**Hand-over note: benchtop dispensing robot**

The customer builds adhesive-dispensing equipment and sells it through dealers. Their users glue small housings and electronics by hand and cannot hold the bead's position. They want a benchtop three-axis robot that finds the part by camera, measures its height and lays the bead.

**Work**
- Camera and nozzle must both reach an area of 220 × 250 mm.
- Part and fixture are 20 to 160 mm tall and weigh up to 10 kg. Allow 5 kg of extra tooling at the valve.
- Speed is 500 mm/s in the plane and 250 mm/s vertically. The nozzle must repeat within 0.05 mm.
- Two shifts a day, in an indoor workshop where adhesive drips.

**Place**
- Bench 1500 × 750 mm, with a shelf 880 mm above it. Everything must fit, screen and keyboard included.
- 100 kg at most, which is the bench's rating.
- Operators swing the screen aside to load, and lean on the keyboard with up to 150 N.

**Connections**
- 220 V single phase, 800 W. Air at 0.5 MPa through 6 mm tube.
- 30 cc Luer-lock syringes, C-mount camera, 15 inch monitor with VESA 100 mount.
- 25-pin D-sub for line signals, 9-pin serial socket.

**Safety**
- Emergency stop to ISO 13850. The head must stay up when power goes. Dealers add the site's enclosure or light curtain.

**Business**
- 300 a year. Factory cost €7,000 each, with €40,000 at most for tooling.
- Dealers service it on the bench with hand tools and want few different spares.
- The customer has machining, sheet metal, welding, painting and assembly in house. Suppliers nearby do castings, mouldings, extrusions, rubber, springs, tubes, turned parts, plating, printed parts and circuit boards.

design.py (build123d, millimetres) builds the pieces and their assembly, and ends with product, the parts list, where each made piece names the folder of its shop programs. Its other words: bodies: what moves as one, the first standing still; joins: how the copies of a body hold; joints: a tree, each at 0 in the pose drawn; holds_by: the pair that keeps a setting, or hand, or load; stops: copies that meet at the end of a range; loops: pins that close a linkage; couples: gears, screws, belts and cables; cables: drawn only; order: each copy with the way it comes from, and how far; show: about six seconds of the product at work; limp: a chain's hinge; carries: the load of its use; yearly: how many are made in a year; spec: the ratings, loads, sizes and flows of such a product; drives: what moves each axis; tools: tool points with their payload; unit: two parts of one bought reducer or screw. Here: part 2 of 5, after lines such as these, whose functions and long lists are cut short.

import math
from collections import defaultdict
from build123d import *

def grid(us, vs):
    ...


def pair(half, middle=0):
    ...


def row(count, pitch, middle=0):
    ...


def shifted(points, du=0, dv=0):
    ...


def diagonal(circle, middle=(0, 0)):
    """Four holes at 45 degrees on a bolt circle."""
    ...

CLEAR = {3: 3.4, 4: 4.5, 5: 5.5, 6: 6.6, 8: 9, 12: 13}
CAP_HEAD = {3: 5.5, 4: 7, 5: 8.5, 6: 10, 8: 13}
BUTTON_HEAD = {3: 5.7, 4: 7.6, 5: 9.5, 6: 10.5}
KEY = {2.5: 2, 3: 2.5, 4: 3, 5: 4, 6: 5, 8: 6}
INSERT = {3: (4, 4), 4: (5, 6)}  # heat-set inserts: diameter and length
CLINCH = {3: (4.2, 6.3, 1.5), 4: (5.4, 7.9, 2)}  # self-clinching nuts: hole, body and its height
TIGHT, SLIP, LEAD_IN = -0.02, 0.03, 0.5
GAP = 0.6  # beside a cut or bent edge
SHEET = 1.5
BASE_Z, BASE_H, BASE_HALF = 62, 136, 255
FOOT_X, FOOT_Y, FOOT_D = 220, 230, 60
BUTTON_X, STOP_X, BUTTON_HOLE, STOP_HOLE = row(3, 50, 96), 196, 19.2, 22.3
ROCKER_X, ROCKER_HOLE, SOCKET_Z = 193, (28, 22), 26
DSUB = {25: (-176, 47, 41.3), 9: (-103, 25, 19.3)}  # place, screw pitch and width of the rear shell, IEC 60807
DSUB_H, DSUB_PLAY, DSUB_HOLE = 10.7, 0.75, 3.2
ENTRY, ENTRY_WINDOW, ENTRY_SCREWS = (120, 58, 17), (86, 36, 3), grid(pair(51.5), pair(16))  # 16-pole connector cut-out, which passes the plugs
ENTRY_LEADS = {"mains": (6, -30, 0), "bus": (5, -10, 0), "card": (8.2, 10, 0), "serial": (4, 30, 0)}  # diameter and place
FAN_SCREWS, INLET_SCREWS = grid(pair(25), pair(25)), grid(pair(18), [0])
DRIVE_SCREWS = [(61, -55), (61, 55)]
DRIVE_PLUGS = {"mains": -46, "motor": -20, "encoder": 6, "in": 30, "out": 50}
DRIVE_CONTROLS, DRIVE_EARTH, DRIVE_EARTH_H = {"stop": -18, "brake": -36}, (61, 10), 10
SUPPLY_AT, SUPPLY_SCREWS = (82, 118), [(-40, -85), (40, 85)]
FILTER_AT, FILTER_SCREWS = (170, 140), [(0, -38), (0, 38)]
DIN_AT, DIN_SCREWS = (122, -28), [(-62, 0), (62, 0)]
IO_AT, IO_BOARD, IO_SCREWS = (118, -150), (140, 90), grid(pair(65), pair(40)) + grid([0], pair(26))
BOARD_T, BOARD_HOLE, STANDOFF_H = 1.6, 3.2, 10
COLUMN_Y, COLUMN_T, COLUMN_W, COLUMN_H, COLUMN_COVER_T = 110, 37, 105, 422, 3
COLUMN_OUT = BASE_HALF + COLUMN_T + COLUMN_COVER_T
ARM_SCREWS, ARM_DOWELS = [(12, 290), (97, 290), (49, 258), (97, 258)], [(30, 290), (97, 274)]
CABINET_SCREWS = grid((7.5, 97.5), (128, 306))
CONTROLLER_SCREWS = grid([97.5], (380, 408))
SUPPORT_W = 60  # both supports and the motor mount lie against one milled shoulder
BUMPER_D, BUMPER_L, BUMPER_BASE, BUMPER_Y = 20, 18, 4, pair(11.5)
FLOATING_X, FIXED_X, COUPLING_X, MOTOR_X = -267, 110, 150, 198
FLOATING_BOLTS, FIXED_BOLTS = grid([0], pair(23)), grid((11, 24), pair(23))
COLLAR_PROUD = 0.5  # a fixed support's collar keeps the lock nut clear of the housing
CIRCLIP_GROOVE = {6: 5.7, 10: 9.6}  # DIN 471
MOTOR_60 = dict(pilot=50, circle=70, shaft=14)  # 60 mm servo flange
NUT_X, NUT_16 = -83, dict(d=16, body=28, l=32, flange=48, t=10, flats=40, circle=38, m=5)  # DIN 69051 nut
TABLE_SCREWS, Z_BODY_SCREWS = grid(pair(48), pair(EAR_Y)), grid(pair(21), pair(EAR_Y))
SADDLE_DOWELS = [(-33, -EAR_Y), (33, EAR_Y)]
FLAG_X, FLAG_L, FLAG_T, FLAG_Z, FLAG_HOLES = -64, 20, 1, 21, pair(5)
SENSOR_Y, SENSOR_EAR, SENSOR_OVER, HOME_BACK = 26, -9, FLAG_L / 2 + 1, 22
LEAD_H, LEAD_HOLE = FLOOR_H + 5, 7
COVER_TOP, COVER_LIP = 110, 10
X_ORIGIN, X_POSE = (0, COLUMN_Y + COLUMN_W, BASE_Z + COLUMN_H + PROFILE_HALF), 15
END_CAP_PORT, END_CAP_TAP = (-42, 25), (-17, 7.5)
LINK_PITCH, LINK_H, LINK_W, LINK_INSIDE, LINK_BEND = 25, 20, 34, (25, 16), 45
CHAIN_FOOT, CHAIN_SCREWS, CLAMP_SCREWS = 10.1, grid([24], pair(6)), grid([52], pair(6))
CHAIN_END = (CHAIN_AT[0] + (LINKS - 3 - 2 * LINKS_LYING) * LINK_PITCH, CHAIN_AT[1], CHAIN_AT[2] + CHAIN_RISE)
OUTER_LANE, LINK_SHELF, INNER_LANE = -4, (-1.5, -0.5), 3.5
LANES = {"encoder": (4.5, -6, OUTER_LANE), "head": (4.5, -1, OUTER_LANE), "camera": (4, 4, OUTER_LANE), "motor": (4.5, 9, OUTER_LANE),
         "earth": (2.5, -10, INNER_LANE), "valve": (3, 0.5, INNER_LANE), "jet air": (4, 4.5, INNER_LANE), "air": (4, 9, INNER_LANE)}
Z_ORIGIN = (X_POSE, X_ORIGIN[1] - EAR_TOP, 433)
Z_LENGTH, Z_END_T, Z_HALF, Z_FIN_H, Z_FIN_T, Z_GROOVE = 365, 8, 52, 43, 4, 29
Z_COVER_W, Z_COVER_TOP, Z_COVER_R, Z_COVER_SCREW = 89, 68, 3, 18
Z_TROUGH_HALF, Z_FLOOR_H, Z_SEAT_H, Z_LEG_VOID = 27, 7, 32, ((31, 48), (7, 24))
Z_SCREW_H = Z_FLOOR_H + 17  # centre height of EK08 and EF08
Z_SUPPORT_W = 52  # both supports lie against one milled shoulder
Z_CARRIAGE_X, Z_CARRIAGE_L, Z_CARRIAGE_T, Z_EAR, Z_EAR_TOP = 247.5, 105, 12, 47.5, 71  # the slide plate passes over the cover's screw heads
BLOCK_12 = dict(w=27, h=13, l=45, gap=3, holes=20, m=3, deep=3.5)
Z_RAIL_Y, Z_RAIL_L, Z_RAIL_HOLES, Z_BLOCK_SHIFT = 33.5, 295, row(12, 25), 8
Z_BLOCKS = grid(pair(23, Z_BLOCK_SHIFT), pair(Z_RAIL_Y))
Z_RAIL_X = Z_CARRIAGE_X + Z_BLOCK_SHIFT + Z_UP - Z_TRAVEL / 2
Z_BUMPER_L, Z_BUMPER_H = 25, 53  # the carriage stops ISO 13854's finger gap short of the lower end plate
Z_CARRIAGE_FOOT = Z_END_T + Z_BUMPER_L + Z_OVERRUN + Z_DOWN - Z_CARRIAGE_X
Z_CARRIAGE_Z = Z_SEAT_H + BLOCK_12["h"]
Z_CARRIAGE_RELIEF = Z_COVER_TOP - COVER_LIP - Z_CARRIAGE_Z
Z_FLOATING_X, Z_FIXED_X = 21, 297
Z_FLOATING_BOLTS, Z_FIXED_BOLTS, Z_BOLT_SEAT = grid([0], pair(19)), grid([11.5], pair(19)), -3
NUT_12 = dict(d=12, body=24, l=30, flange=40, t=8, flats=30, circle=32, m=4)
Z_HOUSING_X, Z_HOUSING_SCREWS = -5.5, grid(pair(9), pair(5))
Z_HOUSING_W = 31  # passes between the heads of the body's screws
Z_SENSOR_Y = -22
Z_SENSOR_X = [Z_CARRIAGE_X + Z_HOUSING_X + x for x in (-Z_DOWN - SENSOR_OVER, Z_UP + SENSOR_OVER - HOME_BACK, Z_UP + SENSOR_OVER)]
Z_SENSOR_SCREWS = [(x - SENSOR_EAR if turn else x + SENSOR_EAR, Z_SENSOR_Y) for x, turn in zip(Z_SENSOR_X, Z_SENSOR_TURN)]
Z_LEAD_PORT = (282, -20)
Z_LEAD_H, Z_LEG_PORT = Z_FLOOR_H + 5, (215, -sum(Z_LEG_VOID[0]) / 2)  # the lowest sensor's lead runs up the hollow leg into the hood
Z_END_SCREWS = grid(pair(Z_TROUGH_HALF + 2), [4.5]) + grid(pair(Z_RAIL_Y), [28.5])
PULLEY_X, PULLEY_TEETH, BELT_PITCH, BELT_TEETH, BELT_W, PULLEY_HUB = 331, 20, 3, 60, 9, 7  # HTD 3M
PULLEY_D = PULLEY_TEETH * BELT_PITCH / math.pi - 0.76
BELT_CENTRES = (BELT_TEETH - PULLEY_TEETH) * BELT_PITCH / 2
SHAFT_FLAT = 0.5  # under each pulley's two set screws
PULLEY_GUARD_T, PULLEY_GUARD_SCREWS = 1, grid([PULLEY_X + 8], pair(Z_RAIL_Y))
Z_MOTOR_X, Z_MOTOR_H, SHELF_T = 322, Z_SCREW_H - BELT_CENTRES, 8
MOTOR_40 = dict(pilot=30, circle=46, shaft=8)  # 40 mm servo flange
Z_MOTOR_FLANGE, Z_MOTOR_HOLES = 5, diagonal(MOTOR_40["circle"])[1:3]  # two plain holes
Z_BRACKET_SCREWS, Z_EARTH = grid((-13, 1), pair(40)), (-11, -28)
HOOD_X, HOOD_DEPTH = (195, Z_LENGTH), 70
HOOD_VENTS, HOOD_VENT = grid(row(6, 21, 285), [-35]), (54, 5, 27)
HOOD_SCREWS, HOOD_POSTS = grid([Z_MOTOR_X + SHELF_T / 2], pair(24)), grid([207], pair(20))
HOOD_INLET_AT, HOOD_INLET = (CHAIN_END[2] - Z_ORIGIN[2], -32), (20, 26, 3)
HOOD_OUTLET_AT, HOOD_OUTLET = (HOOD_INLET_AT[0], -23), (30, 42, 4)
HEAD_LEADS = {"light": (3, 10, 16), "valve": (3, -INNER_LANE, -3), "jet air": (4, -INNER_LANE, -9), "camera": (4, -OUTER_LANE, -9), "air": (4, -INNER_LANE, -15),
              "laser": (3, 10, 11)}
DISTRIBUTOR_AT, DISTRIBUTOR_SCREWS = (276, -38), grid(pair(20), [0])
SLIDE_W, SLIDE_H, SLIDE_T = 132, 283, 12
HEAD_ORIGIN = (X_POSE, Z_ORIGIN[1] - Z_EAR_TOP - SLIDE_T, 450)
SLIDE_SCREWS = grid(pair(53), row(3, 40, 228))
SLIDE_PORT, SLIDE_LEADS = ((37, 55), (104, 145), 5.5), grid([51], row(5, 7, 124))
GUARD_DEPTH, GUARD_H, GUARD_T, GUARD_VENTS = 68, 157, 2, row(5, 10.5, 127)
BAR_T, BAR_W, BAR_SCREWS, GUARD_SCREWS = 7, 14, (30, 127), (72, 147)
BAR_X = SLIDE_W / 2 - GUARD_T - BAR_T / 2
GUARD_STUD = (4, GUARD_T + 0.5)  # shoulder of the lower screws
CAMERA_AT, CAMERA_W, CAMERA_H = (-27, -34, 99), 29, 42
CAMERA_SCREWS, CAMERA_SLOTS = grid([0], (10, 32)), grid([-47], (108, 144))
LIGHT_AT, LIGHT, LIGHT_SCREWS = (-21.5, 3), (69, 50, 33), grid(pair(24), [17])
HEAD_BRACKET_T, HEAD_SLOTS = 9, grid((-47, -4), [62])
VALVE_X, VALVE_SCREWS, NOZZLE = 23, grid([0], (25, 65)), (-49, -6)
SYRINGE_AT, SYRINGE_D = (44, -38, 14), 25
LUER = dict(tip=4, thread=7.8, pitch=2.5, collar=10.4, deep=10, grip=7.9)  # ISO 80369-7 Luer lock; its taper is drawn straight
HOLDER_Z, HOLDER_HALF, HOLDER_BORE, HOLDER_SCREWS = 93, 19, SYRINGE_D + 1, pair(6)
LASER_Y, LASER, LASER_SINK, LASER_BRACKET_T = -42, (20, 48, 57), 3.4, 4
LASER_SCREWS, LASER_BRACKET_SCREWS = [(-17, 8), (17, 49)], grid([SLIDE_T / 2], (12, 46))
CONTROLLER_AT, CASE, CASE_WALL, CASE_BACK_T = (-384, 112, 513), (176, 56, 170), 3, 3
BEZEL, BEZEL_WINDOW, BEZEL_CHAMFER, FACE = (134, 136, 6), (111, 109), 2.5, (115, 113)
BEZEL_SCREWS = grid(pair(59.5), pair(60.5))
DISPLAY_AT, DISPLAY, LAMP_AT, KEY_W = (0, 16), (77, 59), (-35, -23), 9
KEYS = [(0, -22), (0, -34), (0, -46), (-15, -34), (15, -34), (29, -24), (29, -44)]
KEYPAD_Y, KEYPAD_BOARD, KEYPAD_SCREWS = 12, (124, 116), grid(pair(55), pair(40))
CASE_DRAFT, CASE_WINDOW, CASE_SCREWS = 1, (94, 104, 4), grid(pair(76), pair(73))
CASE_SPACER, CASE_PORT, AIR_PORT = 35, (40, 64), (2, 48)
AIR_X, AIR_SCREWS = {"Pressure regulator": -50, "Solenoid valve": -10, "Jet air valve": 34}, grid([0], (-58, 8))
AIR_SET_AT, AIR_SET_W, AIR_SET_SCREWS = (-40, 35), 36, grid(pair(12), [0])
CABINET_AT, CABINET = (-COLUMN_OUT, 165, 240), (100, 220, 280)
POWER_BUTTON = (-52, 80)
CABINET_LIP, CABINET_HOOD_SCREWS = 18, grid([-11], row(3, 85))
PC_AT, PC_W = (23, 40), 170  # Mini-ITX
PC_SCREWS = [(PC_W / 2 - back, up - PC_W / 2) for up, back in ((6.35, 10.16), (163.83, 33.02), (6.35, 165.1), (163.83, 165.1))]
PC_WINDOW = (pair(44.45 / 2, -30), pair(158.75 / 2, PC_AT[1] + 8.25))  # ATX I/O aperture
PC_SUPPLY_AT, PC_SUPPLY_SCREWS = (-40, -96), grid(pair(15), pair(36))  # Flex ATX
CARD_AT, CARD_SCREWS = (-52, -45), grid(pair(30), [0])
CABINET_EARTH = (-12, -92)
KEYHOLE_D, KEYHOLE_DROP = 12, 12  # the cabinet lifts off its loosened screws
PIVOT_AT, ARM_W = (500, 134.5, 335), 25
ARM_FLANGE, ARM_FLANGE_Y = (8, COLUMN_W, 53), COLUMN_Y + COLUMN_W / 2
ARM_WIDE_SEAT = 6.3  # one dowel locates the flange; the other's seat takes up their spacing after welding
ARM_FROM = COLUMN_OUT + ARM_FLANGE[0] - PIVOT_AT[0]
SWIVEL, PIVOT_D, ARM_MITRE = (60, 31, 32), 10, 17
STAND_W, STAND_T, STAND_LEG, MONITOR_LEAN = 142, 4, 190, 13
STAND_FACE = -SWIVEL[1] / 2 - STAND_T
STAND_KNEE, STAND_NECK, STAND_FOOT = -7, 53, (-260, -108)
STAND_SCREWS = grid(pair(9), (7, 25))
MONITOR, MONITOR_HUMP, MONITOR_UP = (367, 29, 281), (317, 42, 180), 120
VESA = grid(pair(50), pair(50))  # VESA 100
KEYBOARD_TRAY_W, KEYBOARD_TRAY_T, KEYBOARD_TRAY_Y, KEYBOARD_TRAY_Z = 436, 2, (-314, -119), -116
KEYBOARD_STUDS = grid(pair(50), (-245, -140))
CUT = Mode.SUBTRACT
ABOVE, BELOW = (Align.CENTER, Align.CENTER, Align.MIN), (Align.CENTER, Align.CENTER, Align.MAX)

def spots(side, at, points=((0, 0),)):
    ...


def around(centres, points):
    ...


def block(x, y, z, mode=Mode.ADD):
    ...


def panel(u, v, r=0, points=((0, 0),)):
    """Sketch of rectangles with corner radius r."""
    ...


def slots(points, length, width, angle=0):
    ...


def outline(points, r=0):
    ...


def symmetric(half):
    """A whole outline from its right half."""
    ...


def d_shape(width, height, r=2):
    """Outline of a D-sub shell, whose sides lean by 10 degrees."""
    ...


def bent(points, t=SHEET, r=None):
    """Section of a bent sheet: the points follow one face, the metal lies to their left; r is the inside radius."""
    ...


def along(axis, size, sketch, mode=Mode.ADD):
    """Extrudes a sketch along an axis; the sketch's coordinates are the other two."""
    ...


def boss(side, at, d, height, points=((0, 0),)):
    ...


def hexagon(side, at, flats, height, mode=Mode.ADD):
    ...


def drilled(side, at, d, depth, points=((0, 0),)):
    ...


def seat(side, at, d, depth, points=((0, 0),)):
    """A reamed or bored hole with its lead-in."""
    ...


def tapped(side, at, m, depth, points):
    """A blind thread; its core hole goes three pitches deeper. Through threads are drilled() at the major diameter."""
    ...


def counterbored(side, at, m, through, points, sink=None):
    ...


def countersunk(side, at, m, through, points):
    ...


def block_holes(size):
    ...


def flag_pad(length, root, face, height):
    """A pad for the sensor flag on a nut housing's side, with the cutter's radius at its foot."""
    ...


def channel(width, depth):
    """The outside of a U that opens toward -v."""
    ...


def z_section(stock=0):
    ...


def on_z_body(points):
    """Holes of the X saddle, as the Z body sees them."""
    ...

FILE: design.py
def make_z_body():
    top, rail_wall = Z_LENGTH - Z_END_T, Z_SEAT_H - Z_LEG_VOID[1][1]
    with BuildPart() as part:
        along("X", (Z_END_T, top), z_section())
        along("Z", (0, Z_FLOOR_H), panel((PULLEY_X + 3, top + 10), 30, 5.5), CUT)  # the belt's window
        drilled("+Z", Z_SEAT_H, 3, rail_wall, shifted(grid(Z_RAIL_HOLES, pair(Z_RAIL_Y)), Z_RAIL_X) + PULLEY_GUARD_SCREWS)
        drilled("-Z", 0, 6, Z_FLOOR_H, shifted(Z_FLOATING_BOLTS, Z_FLOATING_X) + shifted(Z_FIXED_BOLTS, Z_FIXED_X))
        drilled("-Z", 0, CLEAR[5], Z_FLOOR_H, on_z_body(Z_BODY_SCREWS))
        seat("-Z", 0, 4 + SLIP, Z_FLOOR_H, on_z_body(SADDLE_DOWELS))
        drilled("-Z", 0, 3, Z_FLOOR_H, Z_SENSOR_SCREWS + shifted(DISTRIBUTOR_SCREWS, *DISTRIBUTOR_AT))
        drilled("-Z", 0, 4, Z_FLOOR_H, shifted(Z_BRACKET_SCREWS, Z_MOTOR_X) + HOOD_POSTS)
        drilled("-Z", 0, 10, Z_FLOOR_H, [Z_LEAD_PORT, Z_LEG_PORT])
        drilled("-Y", -Z_HALF, LEAD_HOLE, Z_HALF - Z_TROUGH_HALF, [(Z_SENSOR_X[0], Z_LEAD_H)])
        tapped("-X", Z_END_T, 3, 9, Z_END_SCREWS)
        tapped("+X", top, 3, 9, Z_END_SCREWS)
    return part.part


def make_z_end_plate():
    nose, front = Z_COVER_W / 2 - SHEET - GAP, Z_COVER_TOP - SHEET
    with BuildPart() as part:
        along("X", (0, Z_END_T), outline(symmetric([(Z_HALF, 0), (Z_HALF, Z_FIN_H), (nose, Z_FIN_H), (nose, front)])))
        fillet([e for e in part.edges().filter_by(Axis.X) if abs(e.center().Y) < Z_HALF - 1], 4.5)
        counterbored("+X", Z_END_T, 3, Z_END_T, Z_END_SCREWS)
        drilled("+X", Z_END_T, 5, Z_END_T, grid(BUMPER_Y, [Z_BUMPER_H]))
        tapped("+Z", front, 3, 8, grid([Z_END_T / 2], pair(Z_COVER_SCREW)))
    return part.part


Z_COVER_SCREWS = grid((Z_END_T / 2, Z_LENGTH - Z_END_T / 2), pair(Z_COVER_SCREW))


def make_z_cover():
    with BuildPart() as part:
        along("X", (0, Z_LENGTH), bent(channel(Z_COVER_W, COVER_LIP), r=Z_COVER_R))
        drilled("+Z", 0, CLEAR[3], SHEET, Z_COVER_SCREWS)
    return part.part


def make_z_carriage():
    top = Z_EAR_TOP - Z_CARRIAGE_Z
    with BuildPart() as part:
        block(Z_CARRIAGE_L, SLIDE_W, (0, top))
        block(Z_CARRIAGE_L, 2 * Z_EAR, (Z_CARRIAGE_T, top), CUT)
        block((-Z_CARRIAGE_L, Z_CARRIAGE_FOOT), SLIDE_W, (0, Z_CARRIAGE_RELIEF), CUT)  # the ears' lower ends run in front of the slot
        counterbored("+Z", Z_CARRIAGE_T, 3, Z_CARRIAGE_T, around(Z_BLOCKS, block_holes(BLOCK_12)), 3)
        counterbored("+Z", Z_CARRIAGE_T, 4, Z_CARRIAGE_T, shifted(Z_HOUSING_SCREWS, Z_HOUSING_X))
        tapped("+Z", top, 5, 11, [(z + HEAD_ORIGIN[2] - Z_ORIGIN[2] - Z_CARRIAGE_X, x) for x, z in SLIDE_SCREWS])
    return part.part


def make_z_nut_housing():
    length, top, flag = NUT_12["l"], Z_CARRIAGE_Z - Z_SCREW_H, Z_FLOOR_H + FLAG_Z - Z_SCREW_H
    with BuildPart() as part:
        block(length, Z_HOUSING_W, (-16, top))
        flag_pad(length, -Z_HOUSING_W / 2, Z_SENSOR_Y + FLAG_T / 2, flag)
        seat("+X", length / 2, NUT_12["body"], length)
        tapped("+X", length / 2, 4, 9.5, diagonal(NUT_12["circle"]))
        drilled("+Z", top, 4, top, Z_HOUSING_SCREWS)
        tapped("-Y", Z_SENSOR_Y + FLAG_T / 2, 3, 6, grid(FLAG_HOLES, [flag]))
    return part.part


def make_z_motor_bracket():
    """Slots let the motor shift to tension the belt"""
    with BuildPart() as part:
        block((-20, SHELF_T), 96, (-SHELF_T, 0))
        block((0, SHELF_T), 60, (-HOOD_DEPTH, 0))
        fillet([e for e in part.edges().filter_by(Axis.X) if abs(e.center().Y) < 31 and e.center().Z > -2 * SHELF_T], 5.5)
        along("X", (0, SHELF_T), slots([(0, Z_MOTOR_H)], MOTOR_40["pilot"] + 4, MOTOR_40["pilot"] + 0.2, 90), CUT)
        along("X", (0, SHELF_T), slots(diagonal(MOTOR_40["circle"], (0, Z_MOTOR_H)), CLEAR[4] + 4, CLEAR[4], 90), CUT)
        drilled("+Z", 0, CLEAR[4], SHELF_T, Z_BRACKET_SCREWS)
        drilled("+Z", 0, 4, SHELF_T, [Z_EARTH])
        tapped("-Z", -HOOD_DEPTH, 4, 9, shifted(HOOD_SCREWS, -Z_MOTOR_X))
    return part.part


def make_pulley_guard():
    """Keeps fingers in the slot beside the Z cover off the belt"""
    with BuildPart() as part:
        along("X", (Z_MOTOR_X, Z_LENGTH - Z_END_T - 1), bent(symmetric([(-38.5, Z_SEAT_H), (-22, Z_SEAT_H), (-22, Z_SEAT_H + 9)]), PULLEY_GUARD_T))
        drilled("-Z", Z_SEAT_H, CLEAR[3], PULLEY_GUARD_T, PULLEY_GUARD_SCREWS)
    return part.part


def make_motor_hood():
    depth, (low, high), bend = HOOD_DEPTH + SHEET, HOOD_X, 2 * SHEET
    with BuildPart() as part:
        along("X", (low + bend, high - bend), bent([(-Z_HALF, -GAP), (-Z_HALF, -depth), (Z_HALF, -depth), (Z_HALF, -GAP)]))
        along("Y", 2 * (Z_HALF - bend), bent([(low, -GAP), (low, -depth), (high, -depth), (high, -GAP)]))
        for side in (-1, 1):
            block(HOOD_X, (side * Z_HALF, side * (Z_HALF - SHEET)), (bend - depth, -GAP))
        along("Y", (0, Z_HALF), slots(HOOD_VENTS, *HOOD_VENT[:2], 90 - HOOD_VENT[2]), CUT)
        along("Y", (-Z_HALF, 0), slots(HOOD_VENTS[2:], *HOOD_VENT[:2], 90 - HOOD_VENT[2]), CUT)
        along("Y", (-Z_HALF, 0), panel(HOOD_OUTLET[0], (-HOOD_OUTLET[1] / 2, HOOD_OUTLET[1]), HOOD_OUTLET[2], [HOOD_OUTLET_AT]), CUT)  # way out for the head's leads
        along("Z", (-depth, -HOOD_DEPTH), panel(*HOOD_INLET, [HOOD_INLET_AT]), CUT)  # way in from the chain
        drilled("-Z", -depth, CLEAR[4], SHEET, HOOD_SCREWS + HOOD_POSTS)
    return part.part


CHAIN_SHELF, CHAIN_BRACKET_T = CHAIN_END[2] - CHAIN_FOOT - Z_ORIGIN[2], 2
CHAIN_NUTS = [(X_POSE - CHAIN_END[0] - x, Z_ORIGIN[1] - CHAIN_END[1] - y) for x, y in CHAIN_SCREWS]


def make_chain_bracket():
    back = -HOOD_DEPTH - SHEET
    with BuildPart() as part:
        along("Y", 56, bent([(CHAIN_SHELF, back - 38), (CHAIN_SHELF, back), (HOOD_POSTS[0][0] - 8, back)], CHAIN_BRACKET_T))
        drilled("+Z", back, CLEAR[4], CHAIN_BRACKET_T, HOOD_POSTS)
        drilled("+X", CHAIN_SHELF, CLINCH[4][0], CHAIN_BRACKET_T, CHAIN_NUTS)
    return part.part


# ======== Head
HOLDER_HOLES = shifted(grid(HOLDER_SCREWS, [HOLDER_Z]), SYRINGE_AT[0])


def make_slide_plate():
    with BuildPart() as part:
        block(SLIDE_W, (0, SLIDE_T), (0, SLIDE_H))
        counterbored("-Y", 0, 5, SLIDE_T, SLIDE_SCREWS)
        drilled("-Y", 0, 4, SLIDE_T, CAMERA_SLOTS + HEAD_SLOTS)
        counterbored("+Y", SLIDE_T, 3, SLIDE_T, grid(pair(BAR_X), BAR_SCREWS))
        counterbored("+Y", SLIDE_T, 4, SLIDE_T, HOLDER_HOLES)
        along("Y", (0, SLIDE_T), panel(*SLIDE_PORT), CUT)
        tapped("+X", SLIDE_W / 2, 4, 9, LASER_BRACKET_SCREWS)
    return part.part


def make_head_bracket():
    """Carries valve and light; its slots set the nozzle's height."""
    with BuildPart() as part:
        along("Y", (-HEAD_BRACKET_T, 0), panel((-56, VALVE_X + 8), (3, 85), 2))
        along("Y", (-HEAD_BRACKET_T, 0), slots(HEAD_SLOTS, 14, CLEAR[4], 90), CUT)
        counterbored("+Y", 0, 4, HEAD_BRACKET_T, shifted(LIGHT_SCREWS, *LIGHT_AT) + shifted(VALVE_SCREWS, VALVE_X))
    return part.part


CAMERA_STAND_OFF = -CAMERA_AT[1] - CAMERA_W / 2


def make_camera_bracket():
    """Its slots set the focus."""
    x, _, z = CAMERA_AT
    with BuildPart() as part:
        along("Y", (-6, 0), panel((-26, CAMERA_W / 2), (-3, 57), 2))
        block(CAMERA_W, (-CAMERA_STAND_OFF, 0), (0, CAMERA_H))
        along("Y", (-6, 0), slots(shifted(CAMERA_SLOTS, -x, -z), 14, CLEAR[4], 90), CUT)
        counterbored("+Y", 0, 3, CAMERA_STAND_OFF, CAMERA_SCREWS, CAMERA_STAND_OFF - 8)
    return part.part


def make_syringe_holder():
    """It only steadies the barrel, which its Luer lock holds down"""
    back = -SYRINGE_AT[1]
    with BuildPart() as part:
        along("Z", 10, outline(symmetric([(10, -18), (HOLDER_HALF, -8), (HOLDER_HALF, 6), (11, 20), (11, back)]), 2))
        seat("+Z", 5, HOLDER_BORE, 10)
        tapped("+Y", back, 4, 10, grid(HOLDER_SCREWS, [0]))
    return part.part


def make_laser_bracket():
    with BuildPart() as part:
        along("X", (0, LASER_BRACKET_T), panel((LASER_Y - LASER[1] / 2, SLIDE_T), (0, LASER[2] + 1), 2))
        drilled("-X", 0, CLEAR[4], LASER_BRACKET_T, LASER_BRACKET_SCREWS)
        drilled("-X", 0, 3, LASER_BRACKET_T, shifted(LASER_SCREWS, LASER_Y))
    return part.part


def make_guard_bar():
    with BuildPart() as part:
        block(BAR_T, (-BAR_W, 0), (0, GUARD_H))
        tapped("+Y", 0, 3, 9, grid([0], BAR_SCREWS))
        drilled("+X", BAR_T / 2, 3, BAR_T, grid([-BAR_W / 2], GUARD_SCREWS))
    return part.part


def make_guard():
    """With its two thumb screws eased it pulls off forward, and the syringe stands free."""
    half = SLIDE_W / 2
    with BuildPart() as part:
        along("Z", (0, GUARD_H), bent([(-half, -GAP), (-half, -GUARD_DEPTH), (half, -GUARD_DEPTH), (half, -GAP)], GUARD_T, 3))
        along("Y", (-GUARD_DEPTH, GUARD_T - GUARD_DEPTH), slots(grid([0], GUARD_VENTS), 50, 4), CUT)
        along("X", SLIDE_W, slots(grid([0], GUARD_SCREWS), BAR_W + GUARD_STUD[0] + 0.4, GUARD_STUD[0] + 0.4), CUT)
    return part.part


# ======== Dispense controller
def drafted(sketch, start, end, mode=Mode.ADD, angle=CASE_DRAFT):
    """Extrudes a sketch along y; it narrows toward the end."""
    extrude(Plane((0, start, 0), (1, 0, 0), (0, end - start, 0)) * sketch, abs(end - start), taper=angle, mode=mode)


def make_controller_case():
    width, depth, height = CASE
    post = depth - CASE_SPACER
    with BuildPart() as part:
        drafted(panel(width, height, 7), depth, 0)  # the sides have draft
        fillet(part.faces().sort_by(Axis.Y)[0].edges(), 4)
        drafted(panel(width - 2 * CASE_WALL, height - 2 * CASE_WALL, 4), depth, CASE_WALL, CUT)
        fillet(part.faces().filter_by(Axis.Y).sort_by(Axis.Y)[1].edges(), 1.5)
        drafted(panel(*CASE_WINDOW), CASE_WALL, 0, CUT)
        for x, z in CASE_SCREWS:  # ribs that tie the corner bosses to the walls
            drafted(panel((x, math.copysign(width / 2 - 2, x)), pair(0.6, z)), post - 2, CASE_WALL - 0.5, angle=-0.5)
            drafted(panel(pair(0.6, x), (z, math.copysign(height / 2 - 2, z))), post - 2, CASE_WALL - 0.5, angle=-0.5)
        for d, top, points in ((10, post, CASE_SCREWS), (8, 8, BEZEL_SCREWS), (8, KEYPAD_Y, KEYPAD_SCREWS)):
            with Locations(*spots("+Y", CASE_WALL, points)):
                Cone(d / 2 + (top - CASE_WALL) * math.tan(math.radians(CASE_DRAFT)), d / 2, top - CASE_WALL, align=ABOVE)
        drilled("-Y", 0, INSERT[3][0], 6, BEZEL_SCREWS)
        drilled("+Y", KEYPAD_Y, INSERT[3][0], KEYPAD_Y - CASE_WALL, KEYPAD_SCREWS)
        d, length = INSERT[4]
        drilled("+Y", post, d, length, CASE_SCREWS)
        with Locations(*spots("+Y", CASE_WALL, CASE_SCREWS)):
            Cone(d / 2 - 0.2, d / 2, post - length - CASE_WALL, align=ABOVE, mode=CUT)
    return part.part


def make_bezel():
    with BuildPart() as part:
        along("Z", (0, BEZEL[2]), panel(*BEZEL[:2], 10))
        chamfer(part.faces().sort_by(Axis.Z)[-1].edges(), BEZEL_CHAMFER)
        along("Z", (0, BEZEL[2]), panel(*BEZEL_WINDOW, 6), CUT)
        chamfer(part.faces().sort_by(Axis.Z)[-1].inner_wires()[0].edges(), BEZEL_CHAMFER)
        along("Z", (0, SHEET), panel(FACE[0] + 0.6, FACE[1] + 0.6, 8), CUT)
        countersunk("+Z", BEZEL[2], 3, BEZEL[2], BEZEL_SCREWS)
    return part.part

def make_keypad_face():
    with BuildPart() as part:
        along("Z", (0, SHEET), panel(*FACE, 8))
        along("Z", (0, SHEET), panel(DISPLAY[0] + 2 * GAP, DISPLAY[1] + 2 * GAP, 4, [DISPLAY_AT]), CUT)
        along("Z", (0, SHEET), panel(KEY_W + 2 * GAP, KEY_W + 2 * GAP, 2, KEYS), CUT)
        drilled("-Z", 0, 7, SHEET, [LAMP_AT])
    return part.part


CONTROLLER_HOLES = shifted(shifted(CONTROLLER_SCREWS, COLUMN_Y, BASE_Z) + [(X_ORIGIN[1] - END_CAP_TAP[1], X_ORIGIN[2] - END_CAP_TAP[0])], -CONTROLLER_AT[1], -CONTROLLER_AT[2])
CONTROLLER_FLANGE = -COLUMN_OUT - CONTROLLER_AT[0]


def make_controller_back():
    """Its flange hangs the controller on the bridge"""
    depth, edge = CASE[1], CONTROLLER_FLANGE - 2 * CASE_BACK_T - 1
    with BuildPart() as part:
        along("Y", (depth, depth + CASE_BACK_T), panel((1 - CASE[0] / 2, edge), CASE[2] - 2, 5))
        along("Z", (-78, 58), bent([(0, depth), (CONTROLLER_FLANGE, depth), (CONTROLLER_FLANGE, X_ORIGIN[1] - CONTROLLER_AT[1])], CASE_BACK_T))
        drilled("-Y", depth, CLEAR[4], CASE_BACK_T, CASE_SCREWS)
        drilled("-Y", depth, CLEAR[3], CASE_BACK_T, around(grid(AIR_X.values(), [0]), AIR_SCREWS))
        drilled("-Y", depth, 22, CASE_BACK_T, [CASE_PORT, AIR_PORT])
        drilled("-Y", depth, 3, CASE_BACK_T, shifted(AIR_SET_SCREWS, *AIR_SET_AT))
        along("Y", (depth, depth + CASE_BACK_T), slots(grid([56], row(5, 9, -35)), 30, 4), CUT)  # lets out exhaust air and heat
        drilled("+X", CONTROLLER_FLANGE, CLEAR[5], CASE_BACK_T, CONTROLLER_HOLES)
    return part.part


def bare_board(size, screws):
    with BuildPart() as part:
        block(*size, (0, BOARD_T))
        drilled("-Z", 0, BOARD_HOLE, BOARD_T, screws)
    return part.part


def make_io_board():
    return bare_board(IO_BOARD, IO_SCREWS)


def make_keypad_board():
    return bare_board(KEYPAD_BOARD, KEYPAD_SCREWS)


# ======== Side cabinet
CABINET_HOLES = shifted(CABINET_SCREWS, COLUMN_Y - CABINET_AT[1], BASE_Z - CABINET_AT[2])


def make_cabinet():
    width, y, z = CABINET[0], CABINET[1] / 2, CABINET[2] / 2
    lip, rear = z - SHEET, (y - SHEET, y)
    with BuildPart() as part:
        along("Z", 2 * (lip - 3 * SHEET), bent([(-width / 2, -y), (0, -y), (0, y), (-width / 2, y)]))
        along("Y", 2 * y - 20, bent([(-CABINET_LIP, -lip), (0, -lip), (0, lip), (-CABINET_LIP, lip)]))
        for wall in ((-y, SHEET - y), rear):
            along("Y", wall, panel((-width, -2 * SHEET), 2 * z, 2 * SHEET))
        drilled("-Y", -y, BUTTON_HOLE, SHEET, [POWER_BUTTON])
        along("X", (-SHEET, 0), slots(shifted(CABINET_HOLES, 0, -KEYHOLE_DROP / 2), KEYHOLE_DROP + CLEAR[6], CLEAR[6], 90), CUT)
        drilled("+X", 0, KEYHOLE_D, SHEET, shifted(CABINET_HOLES, 0, -KEYHOLE_DROP))
        drilled("+Z", lip, CLINCH[3][0], 2 * lip, CABINET_HOOD_SCREWS)
        drilled("+X", 0, CLINCH[3][0], SHEET, shifted(PC_SCREWS, *PC_AT))
        along("Y", rear, panel(*PC_WINDOW, 0.9), CUT)
        along("Y", rear, panel(30, 60, 3, [PC_SUPPLY_AT]), CUT)
        along("Y", rear, panel(48, 14, 2, [CARD_AT]), CUT)
        drilled("+Y", y, 4, SHEET, [CABINET_EARTH])
        drilled("+Y", y, CLEAR[3], SHEET, shifted(PC_SUPPLY_SCREWS, *PC_SUPPLY_AT) + shifted(CARD_SCREWS, *CARD_AT))
    return part.part


def make_cabinet_hood():
    width, z = CABINET[0], CABINET[2] / 2
    with BuildPart() as part:
        along("Y", CABINET[1] - 2 * (SHEET + GAP), bent([(-2, z), (-width, z), (-width, -z), (-2, -z)]))
        drilled("+Z", z, CLEAR[3], 2 * z, CABINET_HOOD_SCREWS)
        along("Z", (-z, SHEET - z), slots(grid([-58], row(14, 12)), 56, 4), CUT)  # air inlet underneath
    return part.part


# ======== Monitor arm
ARM_HOLES, ARM_SEATS = (shifted(points, COLUMN_Y - PIVOT_AT[1], BASE_Z - PIVOT_AT[2]) for points in (ARM_SCREWS, ARM_DOWELS))


def make_arm_flange():
    t, width, height = ARM_FLANGE
    with BuildPart() as part:
        along("X", (-t, 0), panel(pair(width / 2, ARM_FLANGE_Y - PIVOT_AT[1]), (-ARM_W, height - ARM_W), 2))
        drilled("+X", 0, CLEAR[6], t, ARM_HOLES)
        seat("-X", -t, 6 + SLIP, t, ARM_SEATS[:1])
        seat("-X", -t, ARM_WIDE_SEAT, t, ARM_SEATS[1:])
    return part.part


ARM_SKEW = ARM_W / 2 * math.tan(math.radians(ARM_MITRE))
ARM_END = SWIVEL[1] / 2 - ARM_SKEW


def make_arm_bar():
    """The rear corner of its mitred end stops the stand after a quarter turn"""
    half = ARM_W / 2
    with BuildPart() as part:
        along("Z", ARM_W, outline([(ARM_FROM, -half), (ARM_END - ARM_SKEW, -half), (ARM_END + ARM_SKEW, half), (ARM_FROM, half)]))
        drilled("+Z", half, PIVOT_D, ARM_W)
    return part.part


PIVOT_HEAD, PIVOT_PLAY, PIVOT_M, PIVOT_THREAD, PIVOT_RELIEF = (18, 7), 0.06, 8, 17, (6.2, 3)
PIVOT_FLATS = (13, 5)  # for the spanner that holds it while the nut is set
PIVOT_SHANK = SWIVEL[2] + ARM_W - PIVOT_RELIEF[1]  # the relief lies inside the arm, and the thread centres the washer


def make_arm_pivot():
    """Its stop nut sets the swivel block's friction on the arm"""
    with BuildPart() as part:
        boss("+Z", 0, *PIVOT_HEAD)
        for side in (-1, 1):
            block((side * PIVOT_FLATS[0] / 2, side * PIVOT_HEAD[0]), PIVOT_HEAD[0], (PIVOT_HEAD[1] - PIVOT_FLATS[1], PIVOT_HEAD[1]), CUT)
        boss("-Z", 0, PIVOT_D - PIVOT_PLAY, PIVOT_SHANK)
        chamfer(part.faces().sort_by(Axis.Z)[0].edges(), LEAD_IN)
        boss("-Z", -PIVOT_SHANK, *PIVOT_RELIEF)
        boss("-Z", -PIVOT_SHANK - PIVOT_RELIEF[1], PIVOT_M, PIVOT_THREAD - PIVOT_RELIEF[1])
        chamfer(part.faces().sort_by(Axis.Z)[0].edges(), 1)
    return part.part


def make_swivel_block():
    with BuildPart() as part:
        block(*SWIVEL[:2], (0, SWIVEL[2]))
        seat("+Z", SWIVEL[2], PIVOT_D, SWIVEL[2])
        tapped("-Y", -SWIVEL[1] / 2, 4, 9, STAND_SCREWS)
    return part.part


MONITOR_AT = Pos(0, STAND_FACE, STAND_NECK) * Rot(-MONITOR_LEAN, 0, 0) * Pos(0, 0, MONITOR_UP)


def make_stand_plate():
    lean, foot = math.radians(MONITOR_LEAN), KEYBOARD_TRAY_Z - KEYBOARD_TRAY_T
    tip = (STAND_FACE + STAND_LEG * math.sin(lean), STAND_NECK + STAND_LEG * math.cos(lean))
    with BuildPart() as part:
        along("X", STAND_W, bent([tip, (STAND_FACE, STAND_NECK), (STAND_FACE, STAND_KNEE), (STAND_FOOT[1], foot), (STAND_FOOT[0], foot)], STAND_T))
        drilled("-Y", STAND_FACE, CLEAR[4], STAND_T, STAND_SCREWS)
        along("Y", (STAND_FACE, STAND_FACE + STAND_T), slots([(0, STAND_NECK - 11)], 36, 5), CUT)
        drilled("+Z", foot, CLEAR[4], STAND_T, KEYBOARD_STUDS)
        with Locations(*(MONITOR_AT * spot for spot in spots("-Y", 0, VESA))):
            Cylinder(CLEAR[4] / 2, STAND_T, align=BELOW, mode=CUT)
    return part.part


def make_keyboard_tray():
    front, back = KEYBOARD_TRAY_Y
    with BuildPart() as part:
        along("X", KEYBOARD_TRAY_W, bent([(back, 0), (front, 0), (front, -11)], KEYBOARD_TRAY_T))
        drilled("+Z", 0, 4, KEYBOARD_TRAY_T, KEYBOARD_STUDS)
    return part.part


# ======== Bought parts: fasteners
def shank(m, length):
    boss("-Z", 0, m, length - 0.12 * m)
    with Locations((0, 0, -length)):
        Cone(0.38 * m, m / 2, 0.12 * m, align=ABOVE)


def make_cap_screw(m, length):
    with BuildPart() as part:
        boss("+Z", 0, CAP_HEAD[m], m)
        shank(m, length)
        hexagon("+Z", m, KEY[m], -0.55 * m, CUT)
    return part.part


def make_button_screw(m, length):
    r, height = BUTTON_HEAD[m] / 2, 0.55 * m
    with BuildPart() as part:
        with BuildSketch(Plane.XZ):
            with BuildLine():
                Polyline((0.45 * r, height), (0, height), (0, 0), (r, 0), (r, 0.15 * height))
                RadiusArc((0.45 * r, height), (r, 0.15 * height), 1.3 * r)
            make_face()
        revolve(axis=Axis.Z)
        shank(m, length)
        hexagon("+Z", height, 0.6 * m, -0.35 * m, CUT)
    return part.part


def make_countersunk_screw(m, length):
    with BuildPart() as part:
        Cone(m / 2, 1.12 * m, 0.62 * m, align=BELOW)
        shank(m, length)
        hexagon("+Z", 0, 0.65 * m, -0.4 * m, CUT)
    return part.part


def make_thumb_screw():
    with BuildPart() as part:
        boss("+Z", 0, 10, 3)
        chamfer(part.faces().sort_by(Axis.Z)[-1].edges(), 0.4)
        shank(3, 8)
    return part.part


def make_shoulder_screw():
    with BuildPart() as part:
        boss("+Z", 0, *GUARD_STUD)
        boss("+Z", GUARD_STUD[1], 7, 2)
        shank(3, 6)
        hexagon("+Z", GUARD_STUD[1] + 2, 2, -1.5, CUT)
    return part.part


def make_set_screw(m, length):
    with BuildPart() as part:
        shank(m, length)
        hexagon("+Z", 0, m / 2, -m / 2, CUT)
    return part.part


def make_nut(m, flats, height):
    with BuildPart() as part:
        hexagon("+Z", 0, flats, height)
        drilled("-Z", 0, m, height)
    return part.part


def make_stop_nut():
    with BuildPart() as part:
        hexagon("+Z", 0, 13, 6.8)
        with Locations((0, 0, 6.8)):
            Cone(6.1, 5.2, 2.4, align=ABOVE)
        drilled("-Z", 0, 8, 9.2)
    return part.part


def make_ring(outside, bore, height):
    with BuildPart() as part:
        boss("+Z", 0, outside, height)
        drilled("-Z", 0, bore, height)
    return part.part


def make_circlip(groove, t):
    with BuildPart() as part:
        boss("+Z", 0, 1.3 * groove + 1, t)
        drilled("-Z", 0, groove, t)
        block((0, groove), 1, (0, t), CUT)
    return part.part


def make_insert(m):
    with BuildPart() as part:
        boss("-Z", 0, *INSERT[m])
        drilled("+Z", 0, m, INSERT[m][1])
    return part.part


def make_dowel(d, length):
    with BuildPart() as part:
        boss("+Z", 0, d, length)
        chamfer(part.edges().filter_by(GeomType.CIRCLE), d / 10)
    return part.part


def make_stud():
    with BuildPart() as part:
        boss("+Z", 0, 4, 10)
        chamfer(part.faces().sort_by(Axis.Z)[-1].edges(), 0.45)
    return part.part


def make_t_nut():
    with BuildPart() as part:
        block(15.4, 20, (-9.6, -3))
        block(7.8, 20, (-3, -2))
        drilled("+Z", 0, 8, 10)
    return part.part


def make_spacer(length):
    with BuildPart() as part:
        hexagon("+Z", 0, 7, length)
        shank(4, 6)
        drilled("+Z", length, 4, 10)
    return part.part


def make_clinch_nut(m):
    hole, body, height = CLINCH[m]
    with BuildPart() as part:
        boss("+Z", 0, body, height)
        boss("-Z", 0, hole, 0.9)
        drilled("+Z", height, m, height + 0.9)
    return part.part


# ======== Bought parts: feet, guides, screws and motors
def make_foot():
    r = FOOT_D / 2 - 1
    with BuildPart() as part:
        with BuildSketch(Plane.XZ):
            Polygon((0, 9), (r, 9), (r, 25), (13, 35), (0, 35), align=None)
        revolve(axis=Axis.Z)
        hexagon("+Z", 35, 17, 7)
        boss("+Z", 42, 12, 52)
    return part.part


def make_foot_pad():
    with BuildPart() as part:
        boss("+Z", 0, FOOT_D, 9)
        fillet(part.edges().filter_by(GeomType.CIRCLE), 1)
    return part.part


def rail_section(rail, play=0):
    w, h = rail["w"] / 2 + play, rail["h"]
    return outline(symmetric([(w, 0), (w, 0.42 * h), (w - 0.12 * h, 0.54 * h), (w - 0.12 * h, 0.66 * h), (w, 0.78 * h), (w, h + play)]))


def make_rail(rail, length, holes):
    with BuildPart() as part:
        along("X", length, rail_section(rail))
        counterbored("+Z", rail["h"], rail["m"], rail["h"], grid(holes, [0]), rail["sink"])
    return part.part


def make_guide_block(size, rail):
    with BuildPart() as part:
        block(0.7 * size["l"], size["w"], (size["gap"], size["h"]))
        block(size["l"], size["w"] - 1, (size["gap"], size["h"] - 1))  # end caps with wipers
        along("X", size["l"], rail_section(rail, 0.04), CUT)
        drilled("+Z", size["h"], size["m"], size["deep"], block_holes(size))
    return part.part


def make_bumper(length):
    """Its screw is sunk, and tightens on a steel bush that is bonded into the base."""
    with BuildPart() as part:
        boss("+Z", 0, BUMPER_D, length)
        drilled("+Z", length, CLEAR[5], length)
        drilled("+Z", length, 9, length - BUMPER_BASE)
    return part.part


def stepped_shaft(start, *steps, flats=0):
    """A shaft along x; each step is a diameter and the place where it ends. flats: the length of two flats at its end."""
    with BuildPart() as part:
        for d, end in steps:
            boss("+X", start, d, end - start)
            start = end
        ends = part.faces().sort_by(Axis.X)
        chamfer(ends[0].edges() + ends[-1].edges(), LEAD_IN)
        if flats:
            block((end - flats, end), d, (d / 2 - SHAFT_FLAT, d), CUT)
            block((end - flats, end), (d / 2 - SHAFT_FLAT, d), d, CUT)
    return part.part


def make_ball_screw():
    return stepped_shaft(FLOATING_X - 7, (10, FLOATING_X - 5.1), (CIRCLIP_GROOVE[10], FLOATING_X - 4), (10.01, FLOATING_X + 4), (NUT_16["d"], FIXED_X), (12, FIXED_X + 39), (10, FIXED_X + 54))


def make_z_ball_screw():
    return stepped_shaft(Z_FLOATING_X - 6, (6, Z_FLOATING_X - 3.8), (CIRCLIP_GROOVE[6], Z_FLOATING_X - 3), (6.01, Z_FLOATING_X + 3), (NUT_12["d"], Z_FIXED_X), (8, PULLEY_X), (6, PULLEY_X + 18), flats=17)


def make_ball_nut(nut):
    with BuildPart() as part:
        boss("-X", 0, nut["flange"], nut["t"])
        block(100, nut["flats"], 100, Mode.INTERSECT)
        boss("+X", 0, nut["body"] - 0.04, nut["l"])
        chamfer(part.faces().sort_by(Axis.X)[-1].edges(), LEAD_IN)
        drilled("+X", nut["l"], nut["d"] + 0.08, nut["l"] + nut["t"])
        drilled("+X", 0, CLEAR[nut["m"]], nut["t"], diagonal(nut["circle"]))
    return part.part


def make_fixed_support():
    """BK12, with its two 7001 angular-contact bearings and their cap."""
    with BuildPart() as part:
        block((5, 30), SUPPORT_W, (-25, 7.5))
        block((0, 30), 34, (-17, 18))
        drilled("-X", 0, 19.1, 30)
        drilled("-X", 7, 24.1, 16)
        drilled("+Z", 7.5, CLEAR[6], 32.5, FIXED_BOLTS)
    return part.part


def make_floating_support():
    """BF12, with the outer ring of its 6000 bearing."""
    with BuildPart() as part:
        block(20, SUPPORT_W, (-25, 7.5))
        block(20, 34, (0, 18))
        drilled("-X", -10, 17.1, 20)
        drilled("-X", -10, 26, 6)
        drilled("+X", 10, 26, 6)
        drilled("+Z", 7.5, CLEAR[6], 32.5, FLOATING_BOLTS)
    return part.part


def make_z_fixed_support():
    """EK08, with its two 708 angular-contact bearings."""
    with BuildPart() as part:
        block((0, 23), Z_SUPPORT_W, (-17, 9))
        block((0, 23), 25, (0, 15))
        drilled("-X", 0, 13.1, 23)
        drilled("-X", 4.5, 17.1, 14)
        counterbored("+Z", 9, 6, 26, Z_FIXED_BOLTS, 9 - Z_BOLT_SEAT)
    return part.part


def make_z_floating_support():
    """EF08, with the outer ring of its 606 bearing."""
    with BuildPart() as part:
        block(14, Z_SUPPORT_W, (-17, 9))
        block(14, 25, (0, 15))
        drilled("-X", -7, 12.6, 14)
        drilled("-X", -7, 17, 4)
        drilled("+X", 7, 17, 4)
        counterbored("+Z", 9, 6, 26, Z_FLOATING_BOLTS, 9 - Z_BOLT_SEAT)
    return part.part


def make_bearing_pair(bore, collar, race, length, width):
    """What turns in a fixed support: the inner rings between their two collars."""
    with BuildPart() as part:
        boss("+X", 0, collar, length + COLLAR_PROUD)
        boss("+X", (length - width) / 2 + 0.02, race, width - 0.04)
        drilled("-X", 0, bore, length + COLLAR_PROUD)
    return part.part


def make_coupling():
    """Two slit clamping hubs and a disc pack."""
    with BuildPart() as part:
        boss("+X", 0, 26, 35)
        for start, length in ((0, 13), (15, 5), (22, 13)):
            boss("+X", start, 32, length)
        drilled("-X", 0, 10, 16)
        drilled("+X", 35, MOTOR_60["shaft"], 19)
        for x in (6, 29):
            block(pair(6, x), (0, 16), 1, CUT)
            drilled("+Z", 16, 6.5, 12, [(x, 11)])
            boss("+Z", -2, 3, 6, [(x, 11)])
            boss("+Z", 4, 5.5, 3, [(x, 11)])
    return part.part


MOTOR_PLUGS = {"motor": (26, 9, 35), "encoder": (36, -9, 35)}


def make_servo_motor():
    with BuildPart() as part:
        along("X", (0, 7), panel(60, 60, 4))
        along("X", (7, 58), outline(symmetric([(18, -30), (18, -21), (21, -18), (30, -18), (30, 18), (21, 18), (18, 21), (18, 30)])))
        boss("+X", 58, 52, 15)  # encoder cap
        boss("-X", 0, MOTOR_60["pilot"] - 0.04, 3)
        for x, y, _ in MOTOR_PLUGS.values():
            block((x - 14, x), pair(7, y), (30, 41))
        drilled("-X", 0, CLEAR[5], 7, diagonal(MOTOR_60["circle"]))
        drilled("-X", -3, MOTOR_60["shaft"] + 0.1, 69)
        drilled("-X", 12, 31, 38)
    return part.part


def make_servo_rotor():
    return stepped_shaft(-30, (MOTOR_60["shaft"], 12.05), (30, 49.95), (MOTOR_60["shaft"], 65))


Z_MOTOR_PLUGS = {"motor": (-30, -24, 0), "encoder": (-83, -24, -16)}


def make_z_servo_motor():
    with BuildPart() as part:
        along("X", (-50, 0), panel(40, 40, 4))
        along("X", (-78, -50), panel(39, 39, 7))  # brake
        along("X", (-100, -78), panel(40, 40, 4))  # encoder
        boss("+X", 0, MOTOR_40["pilot"], 2.5)
        block((-30, -12), (-31, -20), 14)
        block((-93, -80), (-31, -20), (-16, 0))
        along("X", (-100, -Z_MOTOR_FLANGE), panel(16, 16, 4, [(math.copysign(20, y), math.copysign(20, z)) for y, z in Z_MOTOR_HOLES]), CUT)  # ways for the screws' key
        drilled("+X", 0, CLEAR[4], Z_MOTOR_FLANGE, Z_MOTOR_HOLES)
        drilled("+X", 2.5, MOTOR_40["shaft"] + 0.1, 94)
        drilled("+X", -10, 21, 36)
    return part.part


def make_z_servo_rotor():
    return stepped_shaft(-90, (MOTOR_40["shaft"], -45.95), (20, -10.05), (MOTOR_40["shaft"], 25), flats=17)


def make_pulley(bore):
    rim = PULLEY_HUB + 1
    with BuildPart() as part:
        with BuildSketch(Plane.YZ.offset(rim)):
            Circle(PULLEY_D / 2)
            with PolarLocations(PULLEY_D / 2 - 0.3, PULLEY_TEETH):
                Circle(0.9, mode=CUT)
        extrude(amount=BELT_W + 1)
        boss("+X", 0, 17, PULLEY_HUB)
        for x in (PULLEY_HUB, rim + BELT_W + 1):
            boss("+X", x, 22, 1)
        drilled("-X", 0, bore, rim + BELT_W + 2)
        for side in ("+Z", "+Y"):
            drilled(side, 9, 3, 9, [(PULLEY_HUB / 2, 0)])
    return part.part


def make_belt():
    with BuildPart() as part:
        with BuildSketch(Plane.YZ):
            SlotCenterToCenter(BELT_CENTRES, PULLEY_D + 2.4, rotation=90)
            SlotCenterToCenter(BELT_CENTRES, PULLEY_D, rotation=90, mode=CUT)
        extrude(amount=BELT_W)
    return part.part


def make_slot_sensor():
    with BuildPart() as part:
        block((SENSOR_EAR - 4, 0), 9, (0, 3))
        block(6, 9, (0, 12))
        block(6, 3, (4, 12), CUT)
        drilled("-Z", 0, 3.2, 3, [(SENSOR_EAR, 0)])
    return part.part


def make_distributor():
    with BuildPart() as part:
        along("Z", (0, 2), panel(48, 10, 2))
        along("Z", (0, 14), panel(30, 18, 2))
        drilled("-Z", 0, CLEAR[3], 2, DISTRIBUTOR_SCREWS)
    return part.part


# ======== Bought parts: cable chain
LINK_LAP = (LINK_W + LINK_INSIDE[0]) / 4


def link_eyes(x, toward):
    """The outer side plates, with the holes."""
    for side in (-1, 1):
        along("Y", (side * (LINK_LAP + 0.1), side * LINK_W / 2), slots([(x + toward, 0)], LINK_H + 2, LINK_H))
        block((x, x + toward * 11), (side * (LINK_LAP + 0.1), side * LINK_W / 2), LINK_H)
    drilled("+Y", LINK_W / 2, 6.2, LINK_W, [(x, 0)])


def link_pins(x, toward):
    """The inner side plates, with the pins."""
    for side, name in ((-1, "-Y"), (1, "+Y")):
        boss(name, side * LINK_INSIDE[0] / 2, LINK_H, LINK_LAP - 0.1 - LINK_INSIDE[0] / 2, [(x, 0)])
        block((x, x + toward * 11), (side * LINK_INSIDE[0] / 2, side * (LINK_LAP - 0.1)), LINK_H)
        boss(name, side * (LINK_LAP - 0.1), 6, LINK_W / 2 - LINK_LAP, [(x, 0)])


def make_chain_link():
    with BuildPart() as part:
        block(pair(2, LINK_PITCH / 2), LINK_W, LINK_H)
        block(pair(5, LINK_PITCH / 2), LINK_INSIDE[0] - 0.4, LINK_H)
        block((0, LINK_PITCH), *LINK_INSIDE, CUT)
        block(pair(2, LINK_PITCH / 2), LINK_W, tuple(-inward for inward in LINK_SHELF))
        link_eyes(0, 1)
        link_pins(LINK_PITCH, -1)
    return part.part


def make_chain_end(hinge):
    with BuildPart() as part:
        along("Y", LINK_W, outline([(10.5, -CHAIN_FOOT), (36, -CHAIN_FOOT), (36, 1.5 - CHAIN_FOOT), (12, LINK_H / 2), (10.5, LINK_H / 2)]))
        block((0, 36), LINK_INSIDE[0], (1.5 - CHAIN_FOOT, LINK_H), CUT)
        hinge(0, 1)
        drilled("-Z", -CHAIN_FOOT, CLEAR[4], 2, CHAIN_SCREWS)
    return part.part


# ======== Bought parts: panel and tray
def make_push_button():
    with BuildPart() as part:
        boss("+Z", 0, 22, 2)
        chamfer(part.faces().sort_by(Axis.Z)[-1].edges(), 1)
        boss("+Z", 2, 16, 1.5)
        boss("-Z", 0, 19, 16)
        block(12, 12, (-26, -16))
    return part.part


def make_stop_button():
    with BuildPart() as part:
        boss("+Z", 8, 30, 7)
        fillet(part.faces().sort_by(Axis.Z)[-1].edges(), 3)
        boss("+Z", 0, 28, 4)
        boss("+Z", 4, 18, 4)
        boss("-Z", 0, 22, 16)
        block(16, 14, (-36, -16))
    return part.part


def make_rocker_switch():
    w, h = ROCKER_HOLE
    with BuildPart() as part:
        along("Z", (0, 2.5), panel(w + 4, h + 4, 1.5))
        block(w - 0.2, h - 0.2, (-24, 0))
        along("Y", 8, outline(symmetric([(w / 2 - 0.1, -8), (w / 2 + 0.5, -SHEET - 0.1)])))  # latches
        block(w - 3, h - 3, (0, 2.5), CUT)
    return part.part


def make_rocker():
    w, h = ROCKER_HOLE[0] - 3, ROCKER_HOLE[1] - 3
    with BuildPart() as part:
        along("X", w, outline([(-h / 2, 0), (h / 2, 0), (h / 2, 3), (0, 3.5), (-h / 2, 6)]))
    return part.part


def make_dsub(pins):
    _, pitch, width = DSUB[pins]
    with BuildPart() as part:
        along("Z", (0, 1), panel(pitch + 6, 12.5, 1))
        along("Z", (1, 6), d_shape(width - 3, 8))
        along("Z", (-10, 0), d_shape(width, DSUB_H))
        drilled("+Z", 6, 1.1, 4, grid(row(pins // 2 + 1, 2.77), [1.4]) + grid(row(pins // 2, 2.77), [-1.4]))
        drilled("+Z", 1, DSUB_HOLE, 1, grid(pair(pitch / 2), [0]))
    return part.part


def make_jack_screw():
    with BuildPart() as part:
        hexagon("+Z", 0, 4.75, 5)
        shank(3, 6)
        drilled("+Z", 5, 2.4, 4)
    return part.part


def make_entry_frame():
    """Its halves close round slit grommets on leads that already carry their plugs."""
    with BuildPart() as part:
        along("Z", (0, ENTRY[2]), panel(*ENTRY[:2], 5))
        along("Z", (0, ENTRY[2]), lead_holes(ENTRY_LEADS.values()), CUT)
        drilled("-Z", 0, CLEAR[4], ENTRY[2], ENTRY_SCREWS)
    return part.part


def make_grommet(hole, wall):
    with BuildPart() as part:
        boss("+Z", 0, hole, wall)
        boss("+Z", wall, hole + 3, 1.5)
        boss("-Z", 0, hole + 1.2, 1.5)
        drilled("-Z", -1.5, 0.82 * hole, wall + 3)
    return part.part


def lead_holes(leads):
    """Sketch of a hole for each (diameter, u, v)."""
    with BuildSketch() as sketch:
        for d, *at in leads:
            with Locations(tuple(at)):
                Circle(d / 2)
    return sketch.sketch


def make_cable_entry(window, wall, openings):
    """A slit rubber block that snaps into a window."""
    width, height, r = window
    with BuildPart() as part:
        for size, rim in (((0, wall), 0), ((wall, wall + 1.5), 1.5), ((-1.5, 0), 0.6)):
            along("Z", size, panel(width + 2 * rim, height + 2 * rim, r + rim))
        along("Z", (-1.5, wall + 1.5), openings, CUT)
    return part.part


def make_slide_grommet():
    with BuildPart() as part:
        along("Y", (SLIDE_T - 5, SLIDE_T), panel(*SLIDE_PORT))
        along("Y", (0, SLIDE_T), lead_holes((lead[0], *at) for lead, at in zip(HEAD_LEADS.values(), SLIDE_LEADS)), CUT)
    return part.part


def make_cable_clamp():
    with BuildPart() as part:
        along("X", (38, 46), panel(LINK_W, (-CHAIN_FOOT, LINK_H / 2)))
        block((38, 58), LINK_W, (-CHAIN_FOOT, 1.5 - CHAIN_FOOT))
        along("X", (38, 46), lead_holes(LANES.values()), CUT)
        drilled("-Z", -CHAIN_FOOT, CLEAR[4], 2, CLAMP_SCREWS)
    return part.part


def make_cable_clip():
    with BuildPart() as part:
        along("X", 14, panel(24, (0, 11), 1))
        along("X", 14, panel(21, (1.2, 9.6), 1), CUT)
    return part.part


def make_fan():
    with BuildPart() as part:
        along("Z", (0, 15), panel(60, 60, 4))
        drilled("-Z", 0, 57, 15)
        boss("+Z", 1, 25, 13)
        with PolarLocations(20, 7):
            with Locations(Pos(0, 0, 7.5) * Rot(40, 0, 0)):
                Box(18, 12, 1)
        drilled("-Z", 0, 4, 15, FAN_SCREWS)
    return part.part


def make_mains_inlet():
    with BuildPart() as part:
        along("Z", (0, 3), panel(44, 36, 4))
        along("Z", (-26, 0), panel(27, 31.5, 2))
        along("Z", (-13, 3), outline(symmetric([(12, -3), (12, 8), (7, 13)])), CUT)
        along("Z", (-13, 0), panel(2, 4, 0, [(-7, 3), (0, 7), (7, 3)]))
        drilled("+Z", 3, CLEAR[3], 3, INLET_SCREWS)
    return part.part


def footed_case(x, y, height, screws):
    """A case with a lug at each of its M4 screws."""
    block(x, y, (0, height))
    along("Z", (0, 2), panel(13, 13, 2, screws))
    drilled("+Z", 2, CLEAR[4], 2, screws)


def make_servo_drive():
    with BuildPart() as part:
        footed_case(110, 133, 39, DRIVE_SCREWS)
        along("Y", 133, panel(5, (2, 12), 0, grid(row(10, 9), [0])), CUT)  # heat sink
        along("X", (-67, -55), panel(16, 14, 1, grid(DRIVE_PLUGS.values(), [24])))
        along("X", (55, 61), panel(14, 8, 1, grid(DRIVE_CONTROLS.values(), [20])))
        block((55, 67), pair(6, DRIVE_EARTH[1]), (0, DRIVE_EARTH_H))  # earth terminal on the heat sink
        drilled("+Z", DRIVE_EARTH_H, 4, 9, [DRIVE_EARTH])
    return part.part


def make_power_supply():
    with BuildPart() as part:
        footed_case(97, 159, 30, SUPPLY_SCREWS)
        block((-28, 44), (-80, -66), (16, 30), CUT)
        along("Z", (29, 30), slots(grid([0], row(10, 12, 6)), 70, 4), CUT)
    return part.part


def make_mains_filter():
    with BuildPart() as part:
        footed_case(46, 64, 30, FILTER_SCREWS)
    return part.part


def make_din_rail():
    """EN 60715, 35 x 7.5."""
    with BuildPart() as part:
        along("X", 140, outline(symmetric([(13.5, 0), (13.5, 6.5), (17.5, 6.5), (17.5, 7.5), (12.5, 7.5), (12.5, 1)])))
        drilled("-Z", 0, CLEAR[4], 1, DIN_SCREWS)
    return part.part


DIN_CASES = {"Safety relay": (22.5, 90, 52, 92), "Contactor": (45, 58, 42, 64), "Terminal block": (40, 50, 36, 46)}


def make_din_case(name):
    """Switchgear that clips on the rail; its terminals lie on the two shoulders."""
    width, length, shoulder, height = DIN_CASES[name]
    with BuildPart() as part:
        block(width, length, (4, shoulder))
        block(width, length - 28, (shoulder, height))
        block(width, 35.1, (6.45, 7.5), CUT)
        block(width, 33.8, (4, 6.45), CUT)
    return part.part


# ======== Bought parts: head
def make_camera():
    with BuildPart() as part:
        along("Z", (0, CAMERA_H), panel(CAMERA_W - 1, (0.5 - CAMERA_W / 2, CAMERA_W / 2), 2))  # sleeve
        for cap in ((0, 3), (CAMERA_H - 5, CAMERA_H)):
            along("Z", cap, panel(CAMERA_W, CAMERA_W, 2))
        along("Y", (-CAMERA_W / 2, 1 - CAMERA_W / 2), panel(22, (8, 31), 1), CUT)
        drilled("-Z", 0, 25.4, 6)  # C-mount
        drilled("+Y", CAMERA_W / 2, 3, 5, CAMERA_SCREWS)
        drilled("+Z", CAMERA_H, 8, 7)
    return part.part


def make_camera_plug():
    with BuildPart() as part:
        boss("-Z", 0, 8, 5)
        boss("+Z", 0, 11, 28)
        with Locations((0, 0, 28)):
            Cone(5.5, 3.5, 8, align=ABOVE)
    return part.part

def make_extension_ring():
    with BuildPart() as part:
        boss("+Z", 0, 25.4, 4)
        boss("-Z", 0, 28, 13)
        drilled("-Z", -13, 25.4, 6)
        drilled("-Z", -13, 20, 17)
    return part.part


def make_lens():
    with BuildPart() as part:
        boss("+Z", 0, 25.4, 4)
        boss("-Z", 0, 29, 38)
        for z in (-3, -22):
            boss("-Z", z, 31, 13)
        drilled("-Z", -38, 23, 3)
    return part.part


def make_coaxial_light():
    width, depth, height = LIGHT
    with BuildPart() as part:
        along("Z", (0, height), panel(width, (-depth, 0), 1.5))
        along("Z", (0, height), panel(28, 28, 2, [(CAMERA_AT[0] - LIGHT_AT[0], CAMERA_AT[1] + HEAD_BRACKET_T)]), CUT)
        drilled("+Y", 0, 4, 8, LIGHT_SCREWS)
    return part.part


VALVE_INLET, LUER_TOP = (SYRINGE_AT[0] - VALVE_X, SYRINGE_AT[1]), SYRINGE_AT[2] + LUER["deep"]
